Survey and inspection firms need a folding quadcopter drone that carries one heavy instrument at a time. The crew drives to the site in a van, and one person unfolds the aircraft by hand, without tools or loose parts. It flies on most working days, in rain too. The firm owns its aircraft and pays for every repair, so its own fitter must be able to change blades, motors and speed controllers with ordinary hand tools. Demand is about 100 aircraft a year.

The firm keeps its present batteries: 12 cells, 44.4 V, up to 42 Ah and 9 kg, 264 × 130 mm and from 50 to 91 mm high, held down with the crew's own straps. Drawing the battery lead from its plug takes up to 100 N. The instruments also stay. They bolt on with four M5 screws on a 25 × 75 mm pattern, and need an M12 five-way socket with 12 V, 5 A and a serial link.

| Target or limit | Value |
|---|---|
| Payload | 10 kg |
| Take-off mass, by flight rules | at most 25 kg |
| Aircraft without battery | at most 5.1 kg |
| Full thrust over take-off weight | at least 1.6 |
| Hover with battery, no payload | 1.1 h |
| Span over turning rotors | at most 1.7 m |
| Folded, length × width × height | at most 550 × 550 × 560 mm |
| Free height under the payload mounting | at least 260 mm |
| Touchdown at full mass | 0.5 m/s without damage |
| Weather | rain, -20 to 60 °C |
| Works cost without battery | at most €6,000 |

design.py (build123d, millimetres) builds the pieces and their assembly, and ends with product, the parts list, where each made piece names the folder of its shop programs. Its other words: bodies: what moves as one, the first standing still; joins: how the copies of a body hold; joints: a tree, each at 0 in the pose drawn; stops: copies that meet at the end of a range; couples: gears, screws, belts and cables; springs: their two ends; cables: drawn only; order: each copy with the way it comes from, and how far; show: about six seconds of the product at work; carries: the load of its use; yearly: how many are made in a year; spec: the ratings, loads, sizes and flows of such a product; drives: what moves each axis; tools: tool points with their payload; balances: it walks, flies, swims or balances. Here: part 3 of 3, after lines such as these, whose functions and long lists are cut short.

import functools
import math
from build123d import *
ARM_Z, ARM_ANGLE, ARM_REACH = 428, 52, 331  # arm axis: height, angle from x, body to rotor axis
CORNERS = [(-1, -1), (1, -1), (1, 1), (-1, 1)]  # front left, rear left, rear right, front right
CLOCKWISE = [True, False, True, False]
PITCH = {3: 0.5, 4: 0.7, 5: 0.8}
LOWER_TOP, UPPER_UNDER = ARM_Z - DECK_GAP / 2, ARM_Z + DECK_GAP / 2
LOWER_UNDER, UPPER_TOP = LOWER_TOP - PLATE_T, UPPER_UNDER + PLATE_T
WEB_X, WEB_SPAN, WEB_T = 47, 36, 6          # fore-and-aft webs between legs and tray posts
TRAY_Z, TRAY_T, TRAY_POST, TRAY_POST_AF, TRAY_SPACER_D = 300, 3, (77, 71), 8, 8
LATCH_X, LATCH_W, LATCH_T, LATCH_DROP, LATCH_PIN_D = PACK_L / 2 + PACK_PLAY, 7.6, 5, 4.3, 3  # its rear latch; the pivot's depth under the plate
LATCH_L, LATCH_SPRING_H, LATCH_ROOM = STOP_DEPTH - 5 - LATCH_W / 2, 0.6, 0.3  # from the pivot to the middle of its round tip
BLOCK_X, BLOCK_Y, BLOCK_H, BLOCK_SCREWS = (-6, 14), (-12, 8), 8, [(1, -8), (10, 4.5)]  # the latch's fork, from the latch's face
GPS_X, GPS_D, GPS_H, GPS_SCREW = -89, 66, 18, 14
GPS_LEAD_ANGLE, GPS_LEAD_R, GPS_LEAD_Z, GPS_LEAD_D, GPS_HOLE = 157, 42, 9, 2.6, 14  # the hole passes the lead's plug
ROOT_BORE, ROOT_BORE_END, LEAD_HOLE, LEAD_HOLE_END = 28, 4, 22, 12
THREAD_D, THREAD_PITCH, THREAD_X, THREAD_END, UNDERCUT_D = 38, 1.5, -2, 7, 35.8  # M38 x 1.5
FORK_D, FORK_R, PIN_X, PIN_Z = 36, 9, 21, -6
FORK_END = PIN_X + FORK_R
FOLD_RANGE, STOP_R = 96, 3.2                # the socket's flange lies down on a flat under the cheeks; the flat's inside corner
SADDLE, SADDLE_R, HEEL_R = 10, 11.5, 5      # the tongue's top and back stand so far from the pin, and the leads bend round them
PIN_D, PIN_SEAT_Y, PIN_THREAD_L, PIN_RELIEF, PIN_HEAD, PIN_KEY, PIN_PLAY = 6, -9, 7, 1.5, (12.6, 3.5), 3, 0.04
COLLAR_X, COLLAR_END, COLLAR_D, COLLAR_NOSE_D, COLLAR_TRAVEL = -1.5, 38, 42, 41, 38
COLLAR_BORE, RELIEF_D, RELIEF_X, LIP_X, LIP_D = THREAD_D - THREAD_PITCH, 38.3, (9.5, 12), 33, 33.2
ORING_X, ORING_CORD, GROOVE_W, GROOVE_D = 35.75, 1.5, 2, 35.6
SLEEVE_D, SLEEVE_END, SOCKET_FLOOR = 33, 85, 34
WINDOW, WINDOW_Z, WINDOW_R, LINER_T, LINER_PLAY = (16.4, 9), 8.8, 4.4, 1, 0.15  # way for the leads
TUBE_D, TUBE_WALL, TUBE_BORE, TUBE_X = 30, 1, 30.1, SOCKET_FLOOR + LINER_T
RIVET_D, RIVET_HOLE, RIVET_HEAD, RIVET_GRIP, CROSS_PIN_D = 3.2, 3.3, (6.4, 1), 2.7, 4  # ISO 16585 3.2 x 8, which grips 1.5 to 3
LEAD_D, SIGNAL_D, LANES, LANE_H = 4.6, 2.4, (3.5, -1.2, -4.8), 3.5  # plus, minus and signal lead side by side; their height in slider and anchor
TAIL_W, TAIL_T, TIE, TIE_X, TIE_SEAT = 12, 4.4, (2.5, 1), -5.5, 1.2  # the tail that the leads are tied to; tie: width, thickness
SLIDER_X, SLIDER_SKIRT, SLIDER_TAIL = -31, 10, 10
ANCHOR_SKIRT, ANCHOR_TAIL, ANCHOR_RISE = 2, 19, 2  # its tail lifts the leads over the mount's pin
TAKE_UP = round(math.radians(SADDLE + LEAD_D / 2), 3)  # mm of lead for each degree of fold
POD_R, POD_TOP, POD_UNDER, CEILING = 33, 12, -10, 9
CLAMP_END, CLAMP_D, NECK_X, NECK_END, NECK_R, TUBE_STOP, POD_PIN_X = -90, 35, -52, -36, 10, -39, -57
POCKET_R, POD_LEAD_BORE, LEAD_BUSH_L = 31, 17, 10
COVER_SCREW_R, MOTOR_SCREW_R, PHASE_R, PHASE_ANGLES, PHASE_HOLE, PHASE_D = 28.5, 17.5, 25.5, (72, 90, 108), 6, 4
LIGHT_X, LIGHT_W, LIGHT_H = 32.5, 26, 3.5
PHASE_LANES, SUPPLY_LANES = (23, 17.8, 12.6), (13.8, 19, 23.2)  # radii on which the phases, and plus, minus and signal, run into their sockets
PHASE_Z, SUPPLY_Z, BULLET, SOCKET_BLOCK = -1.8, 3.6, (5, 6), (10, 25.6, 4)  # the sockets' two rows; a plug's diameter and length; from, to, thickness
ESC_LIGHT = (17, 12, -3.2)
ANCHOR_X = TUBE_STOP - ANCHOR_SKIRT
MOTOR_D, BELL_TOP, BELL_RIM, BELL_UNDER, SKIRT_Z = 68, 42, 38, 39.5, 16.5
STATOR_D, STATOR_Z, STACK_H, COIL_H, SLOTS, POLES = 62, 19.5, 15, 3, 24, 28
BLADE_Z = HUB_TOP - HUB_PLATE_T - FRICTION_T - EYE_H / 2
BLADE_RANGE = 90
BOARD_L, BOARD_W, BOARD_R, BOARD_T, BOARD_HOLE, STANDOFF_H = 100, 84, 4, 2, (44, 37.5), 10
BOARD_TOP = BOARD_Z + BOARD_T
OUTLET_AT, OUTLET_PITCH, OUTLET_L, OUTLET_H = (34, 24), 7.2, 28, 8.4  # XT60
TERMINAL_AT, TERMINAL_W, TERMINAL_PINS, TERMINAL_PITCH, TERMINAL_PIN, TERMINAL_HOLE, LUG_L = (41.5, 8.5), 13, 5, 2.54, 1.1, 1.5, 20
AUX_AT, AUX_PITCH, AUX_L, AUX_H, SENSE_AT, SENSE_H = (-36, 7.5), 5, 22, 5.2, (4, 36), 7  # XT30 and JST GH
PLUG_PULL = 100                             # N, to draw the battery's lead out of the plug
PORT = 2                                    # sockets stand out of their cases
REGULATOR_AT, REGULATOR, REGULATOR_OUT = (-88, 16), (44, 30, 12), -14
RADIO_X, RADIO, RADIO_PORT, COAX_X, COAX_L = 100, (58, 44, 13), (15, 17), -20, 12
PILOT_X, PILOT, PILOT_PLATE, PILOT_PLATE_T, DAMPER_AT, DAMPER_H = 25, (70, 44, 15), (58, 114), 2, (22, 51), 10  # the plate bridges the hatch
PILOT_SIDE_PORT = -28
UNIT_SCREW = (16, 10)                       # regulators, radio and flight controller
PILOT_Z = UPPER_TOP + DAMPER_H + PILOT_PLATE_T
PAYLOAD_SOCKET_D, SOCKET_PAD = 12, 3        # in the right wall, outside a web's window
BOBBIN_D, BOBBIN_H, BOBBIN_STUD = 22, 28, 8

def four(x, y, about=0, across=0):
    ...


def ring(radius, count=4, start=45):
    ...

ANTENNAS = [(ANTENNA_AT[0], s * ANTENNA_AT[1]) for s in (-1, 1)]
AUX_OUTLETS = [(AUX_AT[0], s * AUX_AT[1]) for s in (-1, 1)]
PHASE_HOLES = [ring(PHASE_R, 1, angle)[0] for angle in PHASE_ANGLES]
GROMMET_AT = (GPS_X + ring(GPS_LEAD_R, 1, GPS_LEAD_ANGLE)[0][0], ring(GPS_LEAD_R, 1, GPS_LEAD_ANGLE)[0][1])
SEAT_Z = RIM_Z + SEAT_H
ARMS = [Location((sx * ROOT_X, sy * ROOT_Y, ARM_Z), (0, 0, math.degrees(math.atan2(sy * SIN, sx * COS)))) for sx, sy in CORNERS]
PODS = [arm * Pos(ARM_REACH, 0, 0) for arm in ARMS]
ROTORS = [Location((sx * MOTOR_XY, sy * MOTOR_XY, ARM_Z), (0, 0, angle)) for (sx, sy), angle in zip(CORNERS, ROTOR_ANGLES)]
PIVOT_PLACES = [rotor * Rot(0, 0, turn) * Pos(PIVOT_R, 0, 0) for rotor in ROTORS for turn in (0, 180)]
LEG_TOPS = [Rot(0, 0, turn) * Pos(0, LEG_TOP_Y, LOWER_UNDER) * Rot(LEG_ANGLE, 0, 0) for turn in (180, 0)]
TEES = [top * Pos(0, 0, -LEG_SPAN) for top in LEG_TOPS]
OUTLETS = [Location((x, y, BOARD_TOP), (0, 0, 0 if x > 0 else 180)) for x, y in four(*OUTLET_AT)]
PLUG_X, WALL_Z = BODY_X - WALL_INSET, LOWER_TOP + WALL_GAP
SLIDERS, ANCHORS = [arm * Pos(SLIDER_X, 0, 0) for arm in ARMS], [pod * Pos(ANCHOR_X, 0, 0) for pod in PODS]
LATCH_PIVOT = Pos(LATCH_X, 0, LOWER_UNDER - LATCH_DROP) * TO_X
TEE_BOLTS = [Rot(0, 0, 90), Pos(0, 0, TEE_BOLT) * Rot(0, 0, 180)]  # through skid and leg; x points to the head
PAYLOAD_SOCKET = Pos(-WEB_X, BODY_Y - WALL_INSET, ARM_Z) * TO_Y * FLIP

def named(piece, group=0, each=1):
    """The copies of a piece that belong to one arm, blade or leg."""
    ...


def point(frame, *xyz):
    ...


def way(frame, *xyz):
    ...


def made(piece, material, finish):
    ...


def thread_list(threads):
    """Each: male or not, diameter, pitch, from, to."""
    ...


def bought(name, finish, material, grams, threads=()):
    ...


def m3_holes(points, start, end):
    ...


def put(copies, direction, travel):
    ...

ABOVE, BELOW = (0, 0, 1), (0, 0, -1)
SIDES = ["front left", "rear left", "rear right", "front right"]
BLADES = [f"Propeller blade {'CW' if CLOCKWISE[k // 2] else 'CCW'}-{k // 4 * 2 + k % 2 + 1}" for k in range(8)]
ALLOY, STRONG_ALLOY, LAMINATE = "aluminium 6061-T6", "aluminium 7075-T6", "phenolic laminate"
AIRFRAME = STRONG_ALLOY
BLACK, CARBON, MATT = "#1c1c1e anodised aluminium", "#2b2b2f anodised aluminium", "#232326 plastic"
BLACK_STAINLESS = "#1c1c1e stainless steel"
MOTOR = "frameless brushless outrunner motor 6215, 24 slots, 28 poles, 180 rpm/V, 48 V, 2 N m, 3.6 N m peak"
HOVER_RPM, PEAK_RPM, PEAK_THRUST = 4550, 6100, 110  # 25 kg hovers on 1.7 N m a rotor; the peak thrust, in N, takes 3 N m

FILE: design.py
UNLOCKED = 360 * COLLAR_TRAVEL / THREAD_PITCH  # it leaves its thread after six turns, and slides the rest

PIECES = {}
for names, material, finish in [
        (("Lower plate", "Upper plate", "Tray", "Arm tube", "Leg tube", "Skid tube"), AIRFRAME, CARBON),
        (("Controller plate",), LAMINATE, MATT),
        (("Tray post", "Tray spacer", "Arm root", "Arm socket", "Lock collar", "Propeller hub", "Hub plate", "Blade bush", "Leg socket", "Leg rib",
          "Battery latch", "Latch block"), STRONG_ALLOY, BLACK),
        (("Spacer", "Canopy post", "Shear web", "Motor mount", "Mount cover", "Motor base", "Bell", "T-joint"), ALLOY, BLACK),
        (("Bearing spacer",), ALLOY, "aluminium"),
        (("Motor shaft",), "stainless steel 420", "stainless steel"),
        (("Blade pin", "Hinge pin, thread lock"), "stainless steel 303", "stainless steel"),
        (("Payload insert",), "stainless steel 303", BLACK_STAINLESS),
        (("Return spring",), "stainless steel 304", "stainless steel"),
        (("Side wall", "Socket wall", "Nose wall", "Tail wall", "Battery stop", "Lead liner", "Lead slider", "Lead anchor"), "PA12", MATT),
        (("Propeller blade CW", "Propeller blade CCW"), "PA6-GF30", "#303034 plastic"),
        (("Canopy",), "ABS", "#222225 paint"),
        (("Gasket", "Wall gasket", "Skid sleeve"), "foam", "#2a2a2e rubber"),
        (("Vent screen",), "fabric", "#2a2a2e fabric"),
        (("Battery pad",), "rubber EPDM", "#2a2a2e rubber"),
        (("Distribution board",), "FR4", "green plastic")]:
    for name in names:
        PIECES |= made(name, material, finish)
for name, threads in {
        "Arm root": [(True, THREAD_D, THREAD_PITCH, [THREAD_X, 0, 0], [THREAD_END, 0, 0]),  # greased
                     (False, 4, PITCH[4], [PIN_X, PIN_SEAT_Y, PIN_Z], [PIN_X, -FORK_D / 2, PIN_Z])],
        "Lock collar": [(False, THREAD_D, THREAD_PITCH, [COLLAR_X, 0, 0], [RELIEF_X[0], 0, 0])],
        "Hinge pin, thread lock": [(True, 4, PITCH[4], [0, 0, 0], [0, 0, -PIN_THREAD_L])]}.items():
    PIECES[name]["threads"] = thread_list(threads)
for names, size, finish in [
        (("Lower frame screw", "Upper frame screw", "Post screw", "Cover screw", "Latch screw"), "ISO7380 M3x8", "stainless steel"),
        (("Damper screw",), "ISO7380 M3x5", "stainless steel"),
        (("Unit screw", "Board screw"), "ISO7380 M3x6", "stainless steel"),
        (("Controller screw",), "ISO7380 M3x10", "stainless steel"),
        (("Pinch screw",), "ISO7380 M3x12", "stainless steel"),
        (("Hub screw",), "ISO7380 M3x20", "stainless steel"),
        (("Motor screw", "Rib screw"), "ISO7380 M4x10", "stainless steel"),
        (("Leg screw",), "ISO7380 M4x16", "stainless steel"),
        (("Tray screw",), "ISO7380 M5x12", "stainless steel"),
        (("Tray bolt",), "ISO4762 M5x55", "stainless steel"),
        (("Retaining screw", "Pivot screw"), "ISO7380 M4x8", BLACK_STAINLESS),
        (("Leg pinch screw",), "ISO7380 M4x12", BLACK_STAINLESS)]:
    for name in names:
        PIECES[f"{name}, thread lock"] = {"bought": size, "finish": finish}
PIECES |= {
    "Canopy screw, nylon patch": {"bought": "ISO7380 M3x8", "finish": "stainless steel"},
    "Antenna screw, nylon patch": {"bought": "ISO7380 M3x6", "finish": "stainless steel"},
    "Sealing washer": {"bought": "NYLON M3", "finish": "black plastic"},
    "Plug screw": {"bought": "ISO7380 M3x12", "finish": "stainless steel"},
    "Stop screw": {"bought": "ISO7380 M3x12", "finish": "stainless steel"},
    "Latch pin": {"bought": f"ISO2338 {LATCH_PIN_D}x{BLOCK_X[1] - BLOCK_X[0]}", "finish": "stainless steel"},
    "Latch spring": {"bought": "DIN137 M3", "finish": "stainless steel"},
    "Cross bolt": {"bought": "ISO7380 M3x30", "finish": BLACK_STAINLESS},
    "Cross bolt nut": {"bought": "ISO10511 M3", "finish": BLACK_STAINLESS},
    **dict.fromkeys(("Plug nut", "Stop nut"), {"bought": "ISO10511 M3", "finish": "stainless steel"}),
    "Pivot spring": bought("wave spring 8.4 x 16, 2.2 free, 0.7 fitted, 50 N", "stainless steel", "stainless spring steel 301", 0.3),
    "Pivot washer": bought("large washer ISO 7093 M4, A2", BLACK_STAINLESS, "stainless steel 304", 0.8),
    "Hinge bush": bought("flanged plain bush 6 x 8 x 5, flange 13", "grey plastic", "PA6", 0.2),
    "Thrust washer": bought("shim washer DIN 988 6 x 12 x 0.5", "stainless steel", "stainless spring steel 301", 0.3),
    "Hinge spring": bought("three disc springs DIN 2093 A 12.5 in series, 3.0 free, 2.4 fitted", "stainless steel", "stainless spring steel 301", 1.5),
    "Socket rivet": {**bought("sealed blind rivet ISO 16585 3.2 x 8, A2", BLACK_STAINLESS, "stainless steel 304", 0.6), "set": True},
    "Mount pin": {"bought": f"ISO2338 {CROSS_PIN_D}x{CLAMP_D}", "finish": "stainless steel"},
    "Collar O-ring": {"bought": f"ORING {SLEEVE_D}x{ORING_CORD}", "material": "rubber EPDM"},
    "Bearing inner ring": {"bought": "BEARING 6900"},
    "Bearing outer ring": {"bought": "BEARING 6900"},
    "Bearing spring": bought("bearing preload wave spring 17 x 21.8, 1.6 free, 0.8 fitted, 40 N", "stainless steel", "stainless spring steel 301", 0.3),
    "Friction washer": bought("thrust washer 8.2 x 18 x 1, fibre-filled bearing polymer", "black plastic", "PA6-GF30", 0.3),

    "Retaining washer": bought("large washer ISO 7093 M4, A2", "stainless steel", "stainless steel 304", 0.8),
    "Motor stator": bought(MOTOR, "copper", "electrical steel M270-35A", 205),
    "Motor rotor": bought(MOTOR, "#1c1c1e paint", "mild steel S235", 68),
    "Speed controller": bought("sensorless FOC speed controller 12S, 40 A, 80 A peak, potted", "dark grey plastic", ALLOY, 48),
    "Thermal pad": bought("thermal pad 42 x 0.5", "grey rubber", "silicone", 2),
    "Navigation light": bought("LED navigation light 5 V 1 W", "white plastic", "PC", 3),
    "Satellite antenna": bought("GNSS antenna with compass and safety switch, 5 V", "white plastic", "ASA", 40, m3_holes(ring(GPS_SCREW, 3, 0), 0, 6)),
    "Lead bush": bought("flanged cable grommet 15 x 17", "black rubber", "rubber EPDM", 1),
    "Cable tie": bought("cable tie 2.5 x 100", "black plastic", "PA6", 0.2),
    "Phase grommet": bought("split grommet 4 x 6", "black rubber", "silicone", 0.15),
    "Antenna grommet": bought("split grommet 2.6 x 14", "black rubber", "rubber EPDM", 0.8),
    "Flight controller": bought("flight controller with IMU and barometer, 5 V 3 W", "orange paint", ALLOY, 55, m3_holes(four(*UNIT_SCREW), 0, 6)),
    "Radio": bought("radio data and control link 1.4 GHz, 12 V 8 W, cooled through its base", "grey paint", ALLOY, 60, m3_holes(four(*UNIT_SCREW), 0, 6)),
    "Regulator": bought("DC-DC regulator 60 V in, 5 V 5 A and 12 V 5 A out", "blue paint", ALLOY, 30, m3_holes(four(*UNIT_SCREW), 0, 6)),
    "Payload regulator": bought("DC-DC regulator 60 V in, 12 V 5 A out, current-limited", "blue paint", ALLOY, 30, m3_holes(four(*UNIT_SCREW), 0, 6)),
    "Controller damper": bought("silicone bobbin damper 10 x 10, M3", "blue rubber", "silicone", 1.5, m3_holes([(0, 0)], 0, 4.7) + m3_holes([(0, 0)], DAMPER_H, DAMPER_H - 4.7)),
    "Camera damper": bought("rubber bobbin damper 22 x 28, M3 stud and insert", "#3a3a3a rubber", "rubber EPDM", 14,
                            [*m3_holes([(0, 0)], 0, 8), (True, 3, PITCH[3], [0, 0, BOBBIN_H], [0, 0, BOBBIN_H + BOBBIN_STUD])]),
    "Board standoff": bought("standoff M3 x 10, tapped through", "aluminium", ALLOY, 0.5, m3_holes([(0, 0)], 0, STANDOFF_H)),
    "Arm connector": bought("XT60PW socket with its plug, 30 A, 60 A peak", "yellow plastic", "PA6", 7),
    "Regulator connector": bought("XT30PW socket with its plug, 15 A", "yellow plastic", "PA6", 2),
    "Sense connector": bought("JST GH socket with its plug, 4 ways", "white plastic", "PA6", 0.4),
    "Arm fuse": bought("cartridge fuse 10 x 38 for boards, 50 A, 500 V DC", "white plastic", "brass C260", 10),
    "Battery terminal": bought("M6 press-fit board terminal, 25 pins, with screw and ring lug, 250 A", "tin", "brass C260", 21),
    "Terminal boot": bought("insulating cover for an M6 terminal and its lug", "black rubber", "silicone", 2),
    "Battery plug": bought("anti-spark panel plug 12S, 110 A, 300 A peak", "black plastic", "PA6", 18),
    "Radio antenna": bought("rod antenna 1.4 GHz on an SMA bulkhead", "black plastic", "TPU", 9, [(True, 6.35, 0.706, [0, 0, 0], [0, 0, 9])]),
    "Antenna nut, thread lock": bought("SMA nut 1/4-36", "brass", "brass C360", 0.5, [(False, 6.35, 0.706, [0, 0, 0], [0, 0, 2])]),
    "Payload socket": bought("panel socket M12, 5 ways, 12 V 5 A and serial link", "black plastic", "PA6", 7, [(True, PAYLOAD_SOCKET_D, 1, [0, 0, 0], [0, 0, 9])]),
    "Socket nut, thread lock": bought("panel nut M12 x 1", "nickel", "brass C360", 1.5, [(False, PAYLOAD_SOCKET_D, 1, [0, 0, 0], [0, 0, 2])]),
    "Skid cap": bought("ribbed tube plug 16", "grey plastic", "LDPE", 1.2),
}

ON_ARM = [("Arm socket", 1), ("Lead liner", 1), ("Lead anchor", 1), ("Hinge bush", 2), ("Arm tube", 1), ("Socket rivet", 2), ("Mount pin", 1), ("Motor mount", 1), ("Lead bush", 1),
          ("Pinch screw, thread lock", 4), ("Mount cover", 1), ("Cover screw, thread lock", 4), ("Thermal pad", 1), ("Speed controller", 1),
          ("Controller screw, thread lock", 2), ("Navigation light", 1), ("Motor base", 1),
          ("Motor screw, thread lock", 4), ("Motor stator", 1), ("Bearing outer ring", 2), ("Bearing spring", 1), ("Phase grommet", 3)]
ON_ROTOR = [("Bell", 1), ("Motor shaft", 1), ("Motor rotor", 1), ("Bearing inner ring", 2), ("Bearing spacer", 1), ("Retaining washer", 1),
            ("Retaining screw, thread lock", 1), ("Propeller hub", 1), ("Hub plate", 1), ("Hub screw, thread lock", 4), ("Blade pin", 2),
            ("Pivot spring", 2), ("Friction washer", 4), ("Pivot washer", 2), ("Pivot screw, thread lock", 2)]
SOLDERED, PRESSED = named("Arm connector", 0, 4) + named("Regulator connector", 0, 2) + ["Sense connector-1"] + named("Arm fuse", 0, 4), named("Battery terminal", 0, 2)
BODIES, JOINS, JOINTS, STOPS, COUPLES, SPRINGS, DRIVES, ORDER = {"frame": ["Lower plate-1"]}, [], [], [], [], [], [], []

for k, (side, arm) in enumerate(zip(SIDES, ARMS)):
    n, out, across = k + 1, way(arm, 1, 0, 0), way(arm, 0, 1, 0)
    slider, anchor, ties, inward = f"Lead slider-{n}", f"Lead anchor-{n}", [f"Cable tie-{n}", f"Cable tie-{n + 4}"], way(arm, -1, 0, 0)
    BODIES[f"{side} arm"] = [*[c for piece, each in ON_ARM for c in named(piece, k, each)], ties[1]]
    BODIES[f"{side} slider"] = [slider, ties[0]]
    BODIES[f"{side} collar"] = [f"Lock collar-{n}", f"Collar O-ring-{n}"]
    BODIES[f"{side} rotor"] = [c for piece, each in ON_ROTOR for c in named(piece, k, each)]
    inner, outer, rivets = named("Bearing inner ring", k, 2), named("Bearing outer ring", k, 2), named("Socket rivet", k, 2)
    bushes, grommets = named("Hinge bush", k, 2), named("Phase grommet", k, 3)
    JOINS += [[f"Arm tube-{n}", f"Arm socket-{n}", "glue"], [f"Motor mount-{n}", f"Arm tube-{n}", "clamp"], [f"Mount pin-{n}", f"Motor mount-{n}", "press"],
              *[[c, f"Arm tube-{n}", "stake"] for c in rivets], *[[c, f"Arm socket-{n}", "press"] for c in bushes],
              [f"Navigation light-{n}", f"Mount cover-{n}", "glue"], [ties[0], slider, "tie"], [ties[1], anchor, "tie"],
              [f"Lead bush-{n}", f"Motor mount-{n}", "press"], *[[c, f"Motor mount-{n}", "snap"] for c in grommets],
              [f"Motor stator-{n}", f"Motor base-{n}", "glue"], [f"Motor shaft-{n}", f"Bell-{n}", "press"], [f"Motor rotor-{n}", f"Bell-{n}", "glue"],
              *[[c, f"Motor base-{n}", "glue"] for c in outer], *[[c, f"Motor shaft-{n}", "press"] for c in inner],
              *[[c, f"Propeller hub-{n}", "press"] for c in named("Blade pin", k, 2)]]
    JOINTS += [
        {"name": f"{side} fold", "type": "hinge", "on": "frame", "moves": f"{side} arm", "at": point(arm, PIN_X, 0, PIN_Z), "axis": across,
         "range": [0, FOLD_RANGE], "after": {f"{side} lock": UNLOCKED}, "holds_by": [f"Lock collar-{n}", f"Arm root-{n}"]},  # stowed: by the hinge's springs
        {"name": f"{side} lock", "type": "screw", "on": f"{side} arm", "moves": f"{side} collar", "at": point(arm, 0, 0, 0), "axis": out, "pitch": THREAD_PITCH,
         "range": [0, UNLOCKED], "comes_out": True,  # off the root's thread; it stays on the arm
         "holds_by": [f"Collar O-ring-{n}", f"Arm socket-{n}"]},
        {"name": f"{side} rotor", "type": "hinge", "on": f"{side} arm", "moves": f"{side} rotor", "at": point(ROTORS[k], 0, 0, BELL_TOP), "axis": [0, 0, 1]},
        {"name": f"{side} slider", "type": "slide", "on": "frame", "moves": f"{side} slider", "at": point(SLIDERS[k], 0, 0, 0), "axis": out,
         "range": [0, round(TAKE_UP * FOLD_RANGE, 2)]}]
    COUPLES.append({"follows": f"{side} slider", "drive": f"{side} fold", "ratio": TAKE_UP, "cable": True})  # through the loom
    SPRINGS.append({"copy": f"Return spring-{n}", "from": [f"{side} slider", point(SLIDERS[k], 0, 0, 0)], "to": ["frame", point(arm, ROOT_BORE_END, 0, 0)]})
    STOPS += [{"joint": f"{side} fold", "at": 0, "between": [f"Arm socket-{n}", f"Arm root-{n}"]},
              {"joint": f"{side} fold", "at": FOLD_RANGE, "between": [f"Arm socket-{n}", f"Arm root-{n}"]},
              {"joint": f"{side} lock", "at": 0, "between": [f"Lock collar-{n}", f"Arm socket-{n}"]},
              {"joint": f"{side} lock", "at": UNLOCKED, "between": [f"Lock collar-{n}", rivets[0]]}]
    DRIVES.append({"joint": f"{side} rotor", "by": [f"Motor stator-{n}", f"Motor rotor-{n}"], "rated": 2, "peak": 3.6, "speed": PEAK_RPM * 6, "brake": False})
    for j in (2 * k, 2 * k + 1):
        BODIES[f"{side} blade {j % 2 + 1}"] = [BLADES[j], f"Blade bush-{j + 1}"]
        JOINS.append([BLADES[j], f"Blade bush-{j + 1}", "overmould"])
        ORDER.append({"group": f"blade {j + 1}", "steps": [{"put": [f"Blade bush-{j + 1}"]}, put(BLADES[j], ABOVE, 20)]})
        JOINTS.append({"name": f"{side} blade {j % 2 + 1}", "type": "hinge", "on": f"{side} rotor", "moves": f"{side} blade {j % 2 + 1}",
                       "at": point(PIVOT_PLACES[j], 0, 0, BLADE_Z), "axis": [0, 0, 1], "range": [-BLADE_RANGE, BLADE_RANGE],
                       "holds_by": [f"Friction washer-{2 * j + 2}", BLADES[j]]})
    friction = named("Friction washer", k, 4)
    ORDER += [
        # Each bell is balanced with its magnets to 1 g mm, with putty in its pockets.
        {"group": f"bell {n}", "steps": [{"put": [f"Bell-{n}"]}, put(f"Motor shaft-{n}", ABOVE, 40), put(f"Motor rotor-{n}", BELOW, 35)]},
        {"group": f"motor {n}", "steps": [
            {"put": [f"Motor base-{n}"]}, put(f"Motor stator-{n}", ABOVE, 25), put([inner[0], outer[0]], BELOW, 15), put(f"Bearing spacer-{n}", ABOVE, 25),
            put(f"Bearing spring-{n}", ABOVE, 15), put([inner[1], outer[1]], ABOVE, 15), put(f"@bell {n}", ABOVE, 35), put(f"Retaining washer-{n}", BELOW, 10),
            put(f"Retaining screw, thread lock-{n}", BELOW, 15)]},
        {"group": f"controller {n}", "steps": [
            {"put": [f"Mount cover-{n}"]}, put(f"Thermal pad-{n}", ABOVE, 10), put(f"Speed controller-{n}", ABOVE, 10),
            put(named("Controller screw, thread lock", k, 2), ABOVE, 25), put(f"Navigation light-{n}", ABOVE, 25)]},
        # The phase leads' bullets pass the bare holes; the split grommets are then closed round the leads and pushed home from inside.
        {"group": f"pod {n}", "steps": [
            {"put": [f"Motor mount-{n}"]}, put(f"Lead bush-{n}", inward, 65), put(f"@motor {n}", ABOVE, 20),
            put(named("Motor screw, thread lock", k, 4), BELOW, 40), put(grommets, BELOW, 30)]},
        {"group": f"slider {n}", "steps": [{"put": [slider]}, {"put": [ties[0]], "in_place": "tied"}, put(f"Return spring-{n}", out, 15)]},
        {"group": f"anchor {n}", "steps": [{"put": [anchor]}, {"put": [ties[1]], "in_place": "tied"}]},
        {"group": f"socket {n}", "steps": [
            {"put": [f"Arm socket-{n}"]}, put(bushes[0], way(arm, 0, -1, 0), 20), put(bushes[1], across, 20), put(f"Lead liner-{n}", out, 60)]},
        {"group": f"pin {n}", "steps": [
            {"put": [f"Hinge pin, thread lock-{n}"]}, put(f"Hinge spring-{n}", way(arm, 0, -1, 0), 30), put(f"Thrust washer-{n}", way(arm, 0, -1, 0), 30)]},
        {"group": f"collar {n}", "steps": [{"put": [f"Lock collar-{n}"]}, put(f"Collar O-ring-{n}", out, 10)]},
        # The loom, with slider and spring on it, goes in straight from the root, slim plugs first, before the pod is on. It is drawn out of the
        # tube's end against the spring and tied to the anchor at its mark. Its ends reach into the pod, and are plugged in below the rim.
        {"group": f"arm {n}", "steps": [
            {"put": [f"Arm root-{n}"]}, put(f"@socket {n}", out, 25), put(f"@pin {n}", across, 45), put(f"@collar {n}", out, 95), put(f"Arm tube-{n}", out, 65),
            put(rivets[0], way(arm, 0, -1, 0), 15), put(rivets[1], across, 15), put(f"@slider {n}", inward, 55), put(f"@anchor {n}", out, 25),
            put(f"@pod {n}", out, 60), put(f"Mount pin-{n}", across, 55), put(named("Pinch screw, thread lock", k, 4), ABOVE, 55),
            put(f"@controller {n}", BELOW, 30), put(named("Cover screw, thread lock", k, 4), BELOW, 20)]},
        # Blades are weighed and paired to 10 g mm; the propeller is then trimmed on a balancer to 2.5 g mm.
        {"group": f"propeller {n}", "steps": [
            {"put": [f"Propeller hub-{n}"]}, put(named("Blade pin", k, 2), BELOW, 20), put(named("Pivot spring", k, 2), ABOVE, 15), put(friction[::2], ABOVE, 15),
            *[put(f"@blade {2 * k + j}", ABOVE, 20) for j in (1, 2)], put(friction[1::2], ABOVE, 15), put(f"Hub plate-{n}", ABOVE, 15),
            put(named("Pivot washer", k, 2), ABOVE, 10), put(named("Pivot screw, thread lock", k, 2), ABOVE, 15)]}]

JOINS += [["Gasket-1", "Upper plate-1", "glue"], ["Antenna grommet-1", "Canopy-1", "snap"], *[[c, "Tray-1", "glue"] for c in named("Battery pad", 0, 2)]]
JOINS += [["Wall gasket-1", "Lower plate-1", "glue"], ["Wall gasket-2", "Upper plate-1", "glue"], *[[c, "Lower plate-1", "glue"] for c in named("Vent screen", 0, 2)]]
JOINS += [["Latch pin-1", "Latch block-1", "press"], *[[c, "Tray-1", "press"] for c in named("Payload insert", 0, 4)],
          *[[boot, terminal, "press"] for boot, terminal in zip(named("Terminal boot", 0, 2), PRESSED)]]
# Shut, the latch's edge meets the floor of its slot; open, its tip meets the plate.
LATCH_FLOOR, LATCH_LIP = LATCH_W / 2 + LATCH_ROOM, BLOCK_H - LATCH_DROP
LATCH_SHUT = round(math.degrees(math.atan2(LATCH_LIP, LATCH_FLOOR) - math.acos(LATCH_W / 2 / math.hypot(LATCH_FLOOR, LATCH_LIP))), 1)
LATCH_OPEN = round(90 + math.degrees(math.asin((LATCH_DROP - LATCH_W / 2) / LATCH_L)), 1)
BODIES["battery latch"] = ["Battery latch-1"]
JOINTS.append({"name": "battery latch", "type": "hinge", "on": "frame", "moves": "battery latch", "at": point(LATCH_PIVOT, 0, 0, 0), "axis": [1, 0, 0],
               "range": [LATCH_SHUT, LATCH_OPEN], "holds_by": ["Latch spring-1", "Battery latch-1"]})
STOPS += [{"joint": "battery latch", "at": LATCH_SHUT, "between": ["Battery latch-1", "Latch block-1"]},
          {"joint": "battery latch", "at": LATCH_OPEN, "between": ["Battery latch-1", "Lower plate-1"]}]
JOINS += [[c, "Distribution board-1", "solder"] for c in SOLDERED]  # the sockets; their plugs come off but are drawn as one with them
JOINS += [[c, "Distribution board-1", "press"] for c in PRESSED]
for k, (top, tee) in enumerate(zip(LEG_TOPS, TEES)):
    n, along = k + 1, [way(tee, s, 0, 0) for s in (1, -1)]
    sleeves, caps = named("Skid sleeve", k, 2), named("Skid cap", k, 2)
    JOINS += [[f"Leg socket-{n}", f"Leg tube-{n}", "clamp"], [f"T-joint-{n}", f"Leg tube-{n}", "glue"], [f"T-joint-{n}", f"Skid tube-{n}", "glue"],
              *[[c, f"Skid tube-{n}", "press"] for c in sleeves + caps]]
    ORDER.append({"group": f"leg {n}", "steps": [
        {"put": [f"T-joint-{n}"]}, put(f"Skid tube-{n}", along[0], 215), put(f"Leg tube-{n}", way(tee, 0, 0, 1), 30),
        *[put(c, way(tee * bolt, s, 0, 0), travel) for piece, s, travel in (("Cross bolt", 1, 40), ("Cross bolt nut", -1, 15)) for c, bolt in zip(named(piece, n, 2), TEE_BOLTS)],
        *[put(c, d, 180) for c, d in zip(sleeves, along)], *[put(c, d, 15) for c, d in zip(caps, along)]]})

board_screws, unit_screws, damper_screws = named("Board screw, thread lock", 0, 8), named("Unit screw, thread lock", 0, 16), named("Damper screw, thread lock", 0, 8)
seals, lower_screws = named("Sealing washer", 0, 7), named("Lower frame screw, thread lock", 0, 26)
ORDER += [
    {"group": "board", "steps": [{"put": ["Distribution board-1"]}, put(SOLDERED + PRESSED, ABOVE, 20)]},  # then coated, pins and all
    {"group": "latch", "steps": [{"put": ["Latch block-1"]}, put("Battery latch-1", BELOW, 15), put("Latch spring-1", (0, 1, 0), 15), put("Latch pin-1", (1, 0, 0), 25)]},
    {"group": "tail", "steps": [{"put": ["Tail wall-1"]}, put("Battery plug-1", (1, 0, 0), 30), put(named("Plug screw", 0, 2), (1, 0, 0), 20),
                                put(named("Plug nut", 0, 2), (-1, 0, 0), 25)]},
    {"group": "right wall", "steps": [{"put": ["Socket wall-1"]}, put("Payload socket-1", (0, 1, 0), 20), put("Socket nut, thread lock-1", (0, -1, 0), 25)]},
    {"group": "pilot", "steps": [{"put": ["Controller plate-1"]}, put("Flight controller-1", ABOVE, 10), put(unit_screws[12:], BELOW, 15)]},
    {"group": "deck", "steps": [{"put": ["Upper plate-1"]}, put(named("Controller damper", 0, 4) + named("Canopy post", 0, 4), ABOVE, 35),
                                put(damper_screws[:4] + named("Post screw, thread lock", 0, 4), BELOW, 15), put("Wall gasket-2", BELOW, 10)]},
    {"group": "tray", "steps": [{"put": ["Tray-1"]}, put(named("Payload insert", 0, 4), ABOVE, 15), put(named("Battery pad", 0, 2), ABOVE, 10)]},
    {"group": "canopy", "steps": [{"put": ["Canopy-1"]}, put("Satellite antenna-1", ABOVE, 30), put("Antenna grommet-1", ABOVE, 30), put(seals[4:], BELOW, 40),
                                  put(named("Antenna screw, nylon patch", 0, 3), BELOW, 40)]},
    {"put": ["Lower plate-1"]}, put(["Wall gasket-1", *named("Vent screen", 0, 2)], ABOVE, 10),
    put("@latch", BELOW, 10), put(named("Latch screw, thread lock", 0, 2), ABOVE, 15),
    put("Battery stop-1", BELOW, 10), put(named("Stop screw", 0, 2), BELOW, 30), put(named("Stop nut", 0, 2), ABOVE, 15),
    put(named("Board standoff", 0, 4), ABOVE, 15), put(board_screws[:4], BELOW, 15), put("@board", ABOVE, 20), put(board_screws[4:], ABOVE, 25),
    put(["Regulator-1", "Payload regulator-1", "Radio-1"], ABOVE, 30), put(unit_screws[:12], BELOW, 25),  # on heat paste
    put(named("Radio antenna", 0, 2), BELOW, 20), put(named("Antenna nut, thread lock", 0, 2), ABOVE, 30),
    *[put(f"@arm {k + 1}", ABOVE, 80) for k in range(4)], put(lower_screws[:16], BELOW, 20),
    put(named("Shear web", 0, 4) + named("Spacer", 0, 4), ABOVE, 50), put(lower_screws[16:], BELOW, 20), put(named("Camera damper", 0, 2), BELOW, 30),
    put(named("Leg rib", 0, 4), ABOVE, 50), put(named("Leg socket", 0, 2), BELOW, 20), put(named("Leg screw, thread lock", 0, 8), BELOW, 55),
    put(["Side wall-1", "Nose wall-1"], ABOVE, 50), put("@right wall", ABOVE, 50), put("@tail", ABOVE, 50),  # with sealant on their ends, which lets them out again
    put(named("Tray spacer", 0, 4), ABOVE, 50), put(named("Terminal boot", 0, 2), ABOVE, 35),
    put("@deck", ABOVE, 20), put(named("Upper frame screw, thread lock", 0, 28) + named("Rib screw, thread lock", 0, 8), ABOVE, 40),
    put(named("Tray bolt, thread lock", 0, 4), ABOVE, 85), put(named("Tray post", 0, 4), BELOW, 20), put("Gasket-1", ABOVE, 40),
    put("@pilot", ABOVE, 25), put(damper_screws[4:], ABOVE, 25),
    put("@tray", BELOW, 20), put(named("Tray screw, thread lock", 0, 4), BELOW, 20),
    *[step for k, top in enumerate(LEG_TOPS) for step in (
        put(f"@leg {k + 1}", way(top, 0, 0, -1), 40), put(f"Cross bolt-{k + 1}", way(top, 1, 0, 0), 40),
        put(f"Cross bolt nut-{k + 1}", way(top, -1, 0, 0), 15), put(f"Leg pinch screw, thread lock-{k + 1}", way(top, 1, 0, 0), 25))],
    put("@canopy", ABOVE, 40), put(seals[:4], ABOVE, 40), put(named("Canopy screw, nylon patch", 0, 4), ABOVE, 40),
    *[put(f"@propeller {k + 1}", ABOVE, 20) for k in range(4)], put(named("Hub screw, thread lock", 0, 16), ABOVE, 30)]

# Rails
#   44.4 V (12 cells, 50.4 V full), 86 A in a loaded hover, 96 A on a flat pack, 220 A for moments: the user's battery -> battery plug,
#     which is the isolator -> two 6 AWG leads -> 250 A terminals and shunts of the distribution board -> four 50 A fuses -> four XT60 -> two sleeved
#     12 AWG wires in each arm -> speed controller (21 A, 55 A peak) -> three 12 AWG phase leads (32 A, 68 A peak) -> stator.
#     The battery, with its straps, lead and cell protection, is not part of the aircraft. Each controller limits its own current.
#   44.4 V, 1 A: fuse F1 -> XT30 -> regulator -> 5 V, 5 A: flight controller -> satellite antenna; and 12 V: the radio alone.
#   44.4 V, 1.6 A: fuse F2 -> XT30 -> payload regulator -> 12 V, 5 A, current-limited: the payload socket alone.
#   5 V, 0.2 A: each speed controller -> its navigation light.
# Signals
#   Flight controller -> one lead (throttle, ground) in each arm -> speed controller. The motors have no encoder and no brake:
#     the controller senses the windings and brakes through them.
#   Board (current, voltage) -> sense lead -> flight controller -> serial lead -> payload socket.
#   Radio <-> flight controller; two coaxial leads to the antennas.
#   The safety switch in the satellite antenna stops all four throttle signals, and with them the motors.
FORE, AFT = (-1, 0, 0), (1, 0, 0)
RED, DARK, SIGNAL = "red rubber", "black rubber", "grey rubber"
LOOP_X, LOOP_R, LOOP_RISE = 64, 19.5, 8     # the supply leads' loop in the body; the fold draws it in to a radius of 16
LOOP_ANGLES = (-30, 20, 70, 120, 170, 270)
SIGNAL_LOOPS, SIGNAL_LOOP_R = ((80, 32), (72, 45)), 12  # the signal lead's, above it: outside the bend to the arm, or inside
PILOT_FRONT, PILOT_BACK, PILOT_PORT = PILOT_X - PILOT[0] / 2 - PORT, PILOT_X + PILOT[0] / 2 + PORT, PILOT_Z + PILOT[2] / 2
RADIO_TOP, REGULATOR_TOP, COAX_Z = LOWER_TOP + RADIO[2] + PORT, LOWER_TOP + REGULATOR[2] + PORT, LOWER_TOP + RADIO[2] / 2
OUT_X, RADIO_PORT_X = REGULATOR_AT[0] + REGULATOR_OUT, RADIO_X + RADIO_PORT[0]
LANE_Z = UPPER_UNDER - 8  # leads cross over the board at this height


def cable(d, finish, *stations):
    """stations: a point and a heading on the frame, or a body, a point and a heading."""
    return {"d": d, "finish": finish, "through": [[s[0] if len(s) == 3 else "frame", list(s[-2]), list(s[-1])] for s in stations]}


def circling(frame, radius, angles, heights, turn=1):
    """Stations on a circle about a frame's origin, anticlockwise or (turn -1) clockwise."""
    spots = [ring(radius, 1, angle)[0] for angle in angles]
    return [(point(frame, x, turn * y, z), way(frame, -y / radius, turn * x / radius, 0)) for (x, y), z in zip(spots, heights)]


def loop_in_body(corner, centre, radius, start, end):
    """A lead's spare length, as one turn between the plates."""
    (sx, sy), heights = corner, [start + (end - start) * (angle - LOOP_ANGLES[0]) / (LOOP_ANGLES[-1] - LOOP_ANGLES[0]) for angle in LOOP_ANGLES]
    return circling(Location((sx * centre[0], sy * centre[1], 0), (0, 0, 90 - 90 * sx)), radius, LOOP_ANGLES, heights, sx * sy)


def down_the_arm(k, lane):
    """A lead from the slider, over the tongue and through the tube to the anchor, and round the pod to its socket."""
    arm, pod, out, y = ARMS[k], PODS[k], way(ARMS[k], 1, 0, 0), LANES[lane]
    over_tongue, in_liner = PIN_Z + SADDLE + LEAD_D / 2, WINDOW_Z - WINDOW[1] / 2 + LINER_PLAY + LINER_T + LEAD_D / 2
    over_anchor = [(POD_PIN_X - 9, LANE_H + 2 * ANCHOR_RISE, 0), (POD_PIN_X + 1, LANE_H + ANCHOR_RISE + 0.2, -0.35), (ANCHOR_X + TIE_X, LANE_H, 0), (TUBE_STOP + LEAD_BUSH_L, LANE_H, 0)]
    stations = [(point(arm, PIN_X, y, over_tongue), way(arm, 1, 0, 0.14)), *[(point(arm, x, y, in_liner), out) for x in (FORK_END + 1, TUBE_X)],
                *[(point(pod, x, y, z), way(pod, 1, 0, slope)) for x, z, slope in over_anchor], *circling(pod, SUPPLY_LANES[lane], range(208, 361, 38), [SUPPLY_Z] * 5)]
    return [*[(f"{SIDES[k]} slider", point(SLIDERS[k], x, y, LANE_H), out) for x in (-SLIDER_TAIL, 0)],
            (point(arm, PIN_X - HEEL_R, y, over_tongue - 0.5), way(arm, 1, 0, 0.1)), *[(f"{SIDES[k]} arm", *s) for s in stations]]


CABLES = [cable(8.5, finish, ((TERMINAL_AT[0] + LUG_L, y, ARM_Z), AFT), ((PLUG_X - 22, y, ARM_Z), AFT)) for finish, y in ((RED, TERMINAL_AT[1]), (DARK, -TERMINAL_AT[1]))]
for k, ((sx, sy), outlet, pod) in enumerate(zip(CORNERS, OUTLETS, PODS)):
    body, port, outlet_z = f"{SIDES[k]} arm", PILOT_BACK if sx > 0 else PILOT_FRONT, BOARD_TOP + OUTLET_H / 2
    for lane, (finish, s) in enumerate(((RED, 1), (DARK, -1))):
        loop = loop_in_body((sx, sy), (LOOP_X, OUTLET_AT[1] + LOOP_R), LOOP_R - s * sx * sy * 2.4, outlet_z, outlet_z + LOOP_RISE)
        drawn_in = [loop[-1], ((sx * (LOOP_X + LOOP_R), sy * (OUTLET_AT[1] + 3.5) + s * sx * 2.4, ARM_Z + LANE_H), (sx, 0.4 * sy, 0))]
        CABLES.append(cable(LEAD_D, finish, (point(outlet, OUTLET_L, s * OUTLET_PITCH / 2, OUTLET_H / 2), (sx, 0, 0)), *loop[:-1],
                            *[(f"{SIDES[k]} slider", *station) for station in drawn_in], *down_the_arm(k, lane)))
    drop = port + 10 if sx > 0 else port - 18
    CABLES.append(cable(SIGNAL_D, SIGNAL, ((port, 14 * sy, PILOT_PORT), (sx, 0, 0)), ((drop, 14 * sy, PILOT_PORT - 12), BELOW), ((drop, 14 * sy, UPPER_UNDER), BELOW),
                        *[((drop - 13, 18 * sy, LANE_Z - 2), (sx, 0.2 * sy, 0))] * (sx < 0),
                        *loop_in_body((sx, sy), SIGNAL_LOOPS[k % 2], SIGNAL_LOOP_R, LANE_Z - 2.5, LANE_Z - 5.5), *down_the_arm(k, 2)))
    for finish, radius, start, (x, y) in zip((RED, "blue rubber", DARK), PHASE_LANES, (140, 128, 116), PHASE_HOLES[::-1]):
        lean = (Vector(ring(radius, 1, start)[0]) - Vector(x, y)).normalized()
        stations = [*[(point(pod, x, y, z), BELOW) for z in (STATOR_Z - COIL_H, CEILING)], (point(pod, x + 3.2 * lean.X, y + 3.2 * lean.Y, PHASE_Z + 3.2), way(pod, lean.X, lean.Y, -1)),
                    *circling(pod, radius, range(start, 361, (360 - start) // 4), [PHASE_Z] * 5)]
        CABLES.append(cable(PHASE_D, finish, *[(body, *s) for s in stations]))
    CABLES.append(cable(1.5, SIGNAL, *[(body, point(pod, x, y, ESC_LIGHT[2]), way(pod, *heading)) for x, y, heading in (
        (*ESC_LIGHT[:2], AFT), (SOCKET_BLOCK[1] - 0.6, ESC_LIGHT[1], AFT), (LIGHT_X - 3, 7.5, (0, -1, 0)))]))
gps_out = (*ring(1, 1, GPS_LEAD_ANGLE)[0], 0)
into_socket = [((-WEB_X + x, TRAY_POST[1] - 6, ARM_Z + 6), (0, 1, -0.8)) for x in (-2, 2)], [(point(PAYLOAD_SOCKET, x, 0, 9), (0, 1, 0)) for x in (-2, 2)]
CABLES += [
    *[cable(2, finish, ((x - AUX_L, y + s * AUX_PITCH / 2, BOARD_TOP + AUX_H / 2), FORE), ((x - AUX_L - 21, y + 1.1 * s, REGULATOR_TOP + 10), FORE),
            ((REGULATOR_AT[0], y + s, REGULATOR_TOP), BELOW)) for x, y in AUX_OUTLETS for finish, s in ((RED, 1), (DARK, -1))],
    cable(3, RED, ((OUT_X, -REGULATOR_AT[1], REGULATOR_TOP), ABOVE), ((OUT_X + 16, -12, LANE_Z), AFT), ((-55, -7, LANE_Z), AFT), ((-38, -7, UPPER_TOP + 4), (0.5, 0, 0.87)),
          ((PILOT_FRONT, -7, PILOT_PORT), AFT)),
    cable(3, "yellow rubber", ((OUT_X, -AUX_AT[1], REGULATOR_TOP), ABOVE), ((OUT_X + 16, -3, LANE_Z), AFT), ((70, -3, LANE_Z), AFT),
          ((RADIO_PORT_X - 13, -RADIO_PORT[1], LANE_Z), AFT), ((RADIO_PORT_X, -RADIO_PORT[1], RADIO_TOP), BELOW)),
    cable(3, "yellow rubber", ((OUT_X, AUX_AT[1], REGULATOR_TOP), ABOVE), ((OUT_X + 14, 16, LANE_Z + 1), (0.8, 0.6, 0)), ((-62, 38, LANE_Z), (0.6, 0.8, -0.2)),
          into_socket[0][0], into_socket[1][0]),
    cable(2.4, SIGNAL, ((PILOT_X + PILOT_SIDE_PORT, PILOT[1] / 2 + PORT, PILOT_PORT), (0, 1, 0)), ((-14, 35, PILOT_PORT - 3), (-1, 0, -0.4)),
          ((-33, 37, UPPER_UNDER), (-0.5, 0.3, -0.8)), into_socket[0][1], into_socket[1][1]),
    cable(2.4, SIGNAL, ((*SENSE_AT, BOARD_TOP + SENSE_H), ABOVE), ((SENSE_AT[0] - 12, SENSE_AT[1] - 6, LANE_Z - 1), (-1, -0.5, 0)), ((-28, 23, LANE_Z + 1), (-1, -0.4, 0.2)),
          ((-40, 10, UPPER_TOP + 5), ABOVE), ((PILOT_FRONT, 7, PILOT_PORT), AFT)),
    cable(2.4, SIGNAL, ((PILOT_BACK, 0, PILOT_PORT), AFT), ((RADIO_PORT_X, RADIO_PORT[1], UPPER_UNDER - 4), BELOW), ((RADIO_PORT_X, RADIO_PORT[1], RADIO_TOP), BELOW)),
    # The antenna's lead winds under the canopy, which can be lifted off and laid aside before it is unplugged.
    cable(GPS_LEAD_D, DARK, ((GPS_X + gps_out[0] * GPS_D / 2, gps_out[1] * GPS_D / 2, SEAT_Z + GPS_LEAD_Z), gps_out), ((*GROMMET_AT, SEAT_Z), BELOW), ((*GROMMET_AT, SEAT_Z - 5), BELOW),
          *[((x, y, UPPER_TOP + 9), heading) for x, y, heading in ((GROMMET_AT[0] + 4, 32, (0.4, 1, 0)), (-105, 46, AFT), (-90, 28, (0, -1, 0)), (-90, -28, (0, -1, 0)),
                                                                   (-76, -42, AFT), (-62, -28, (0, 1, 0)))],
          ((-44, 0, PILOT_PORT), AFT), ((PILOT_FRONT, 0, PILOT_PORT), AFT)),
    *[cable(2, "brown rubber", ((RADIO_X + COAX_X, s * (RADIO[1] / 2 + COAX_L), COAX_Z), (0, s, 0)), ((RADIO_X + COAX_X + 4, s * 56, COAX_Z + 7.5), (0.3, 0.7 * s, 0.6)),
            ((x - 6, y - 6 * s, COAX_Z + 16), (0.7, 0.7 * s, 0)), ((x, y, LOWER_UNDER + 9), BELOW)) for s, (x, y) in zip((-1, 1), ANTENNAS)]]


def spin(turns):
    return {f"{side} rotor": 360 * turns * (-1 if clockwise else 1) for side, clockwise in zip(SIDES, CLOCKWISE)}


def all_four(joint, value):
    return {f"{side} {joint}": value for side in SIDES}


STOWED_BLADES = {f"{side} blade {j + 1}": 85 * sx * (1 - 2 * j) for side, (sx, _) in zip(SIDES, CORNERS) for j in (0, 1)}

product = {
    "name": "Folding quadcopter drone, 945 mm wheelbase, 10 kg payload",
    "yearly": 100,
    "pieces": PIECES,
    "bodies": BODIES,
    "joins": JOINS,
    "joints": JOINTS,
    "stops": STOPS,
    "couples": COUPLES,
    "springs": SPRINGS,
    "drives": DRIVES,
    "tools": [{"on": "Tray-1", "at": [0, 0, TRAY_Z], "payload_kg": 10}],
    "balances": True,
    "cables": CABLES,
    "order": ORDER,
    "show": [{"move": spin(6), "seconds": 3, "steady": True},
             {"move": {**all_four("lock", UNLOCKED), **STOWED_BLADES, "battery latch": 90}, "seconds": 1.5},
             {"move": all_four("fold", 90), "seconds": 1.5}],
    "carries": [{"on": ["Tray-1"], "newtons": 350}],  # battery and payload at full thrust, 1.8 g
    "spec": {"grams": 5100, "size": [None, None, 505], "volts": 44.4, "watts": 1700, "run_hours": 1.1, "use": "outdoor", "celsius": [-20, 60], "rpm": HOVER_RPM,
             "mates": [["Payload insert-1", "M5"]],
             "loads": [{"on": "Motor mount-1", "newtons": PEAK_THRUST, "way": list(ABOVE), "at": point(PODS[0], 0, 0, POD_TOP)},
                       {"on": "Battery plug-1", "newtons": PLUG_PULL, "way": list(AFT), "at": [PLUG_X, 0, ARM_Z]}]},  # watts and hours: with battery, no payload
}
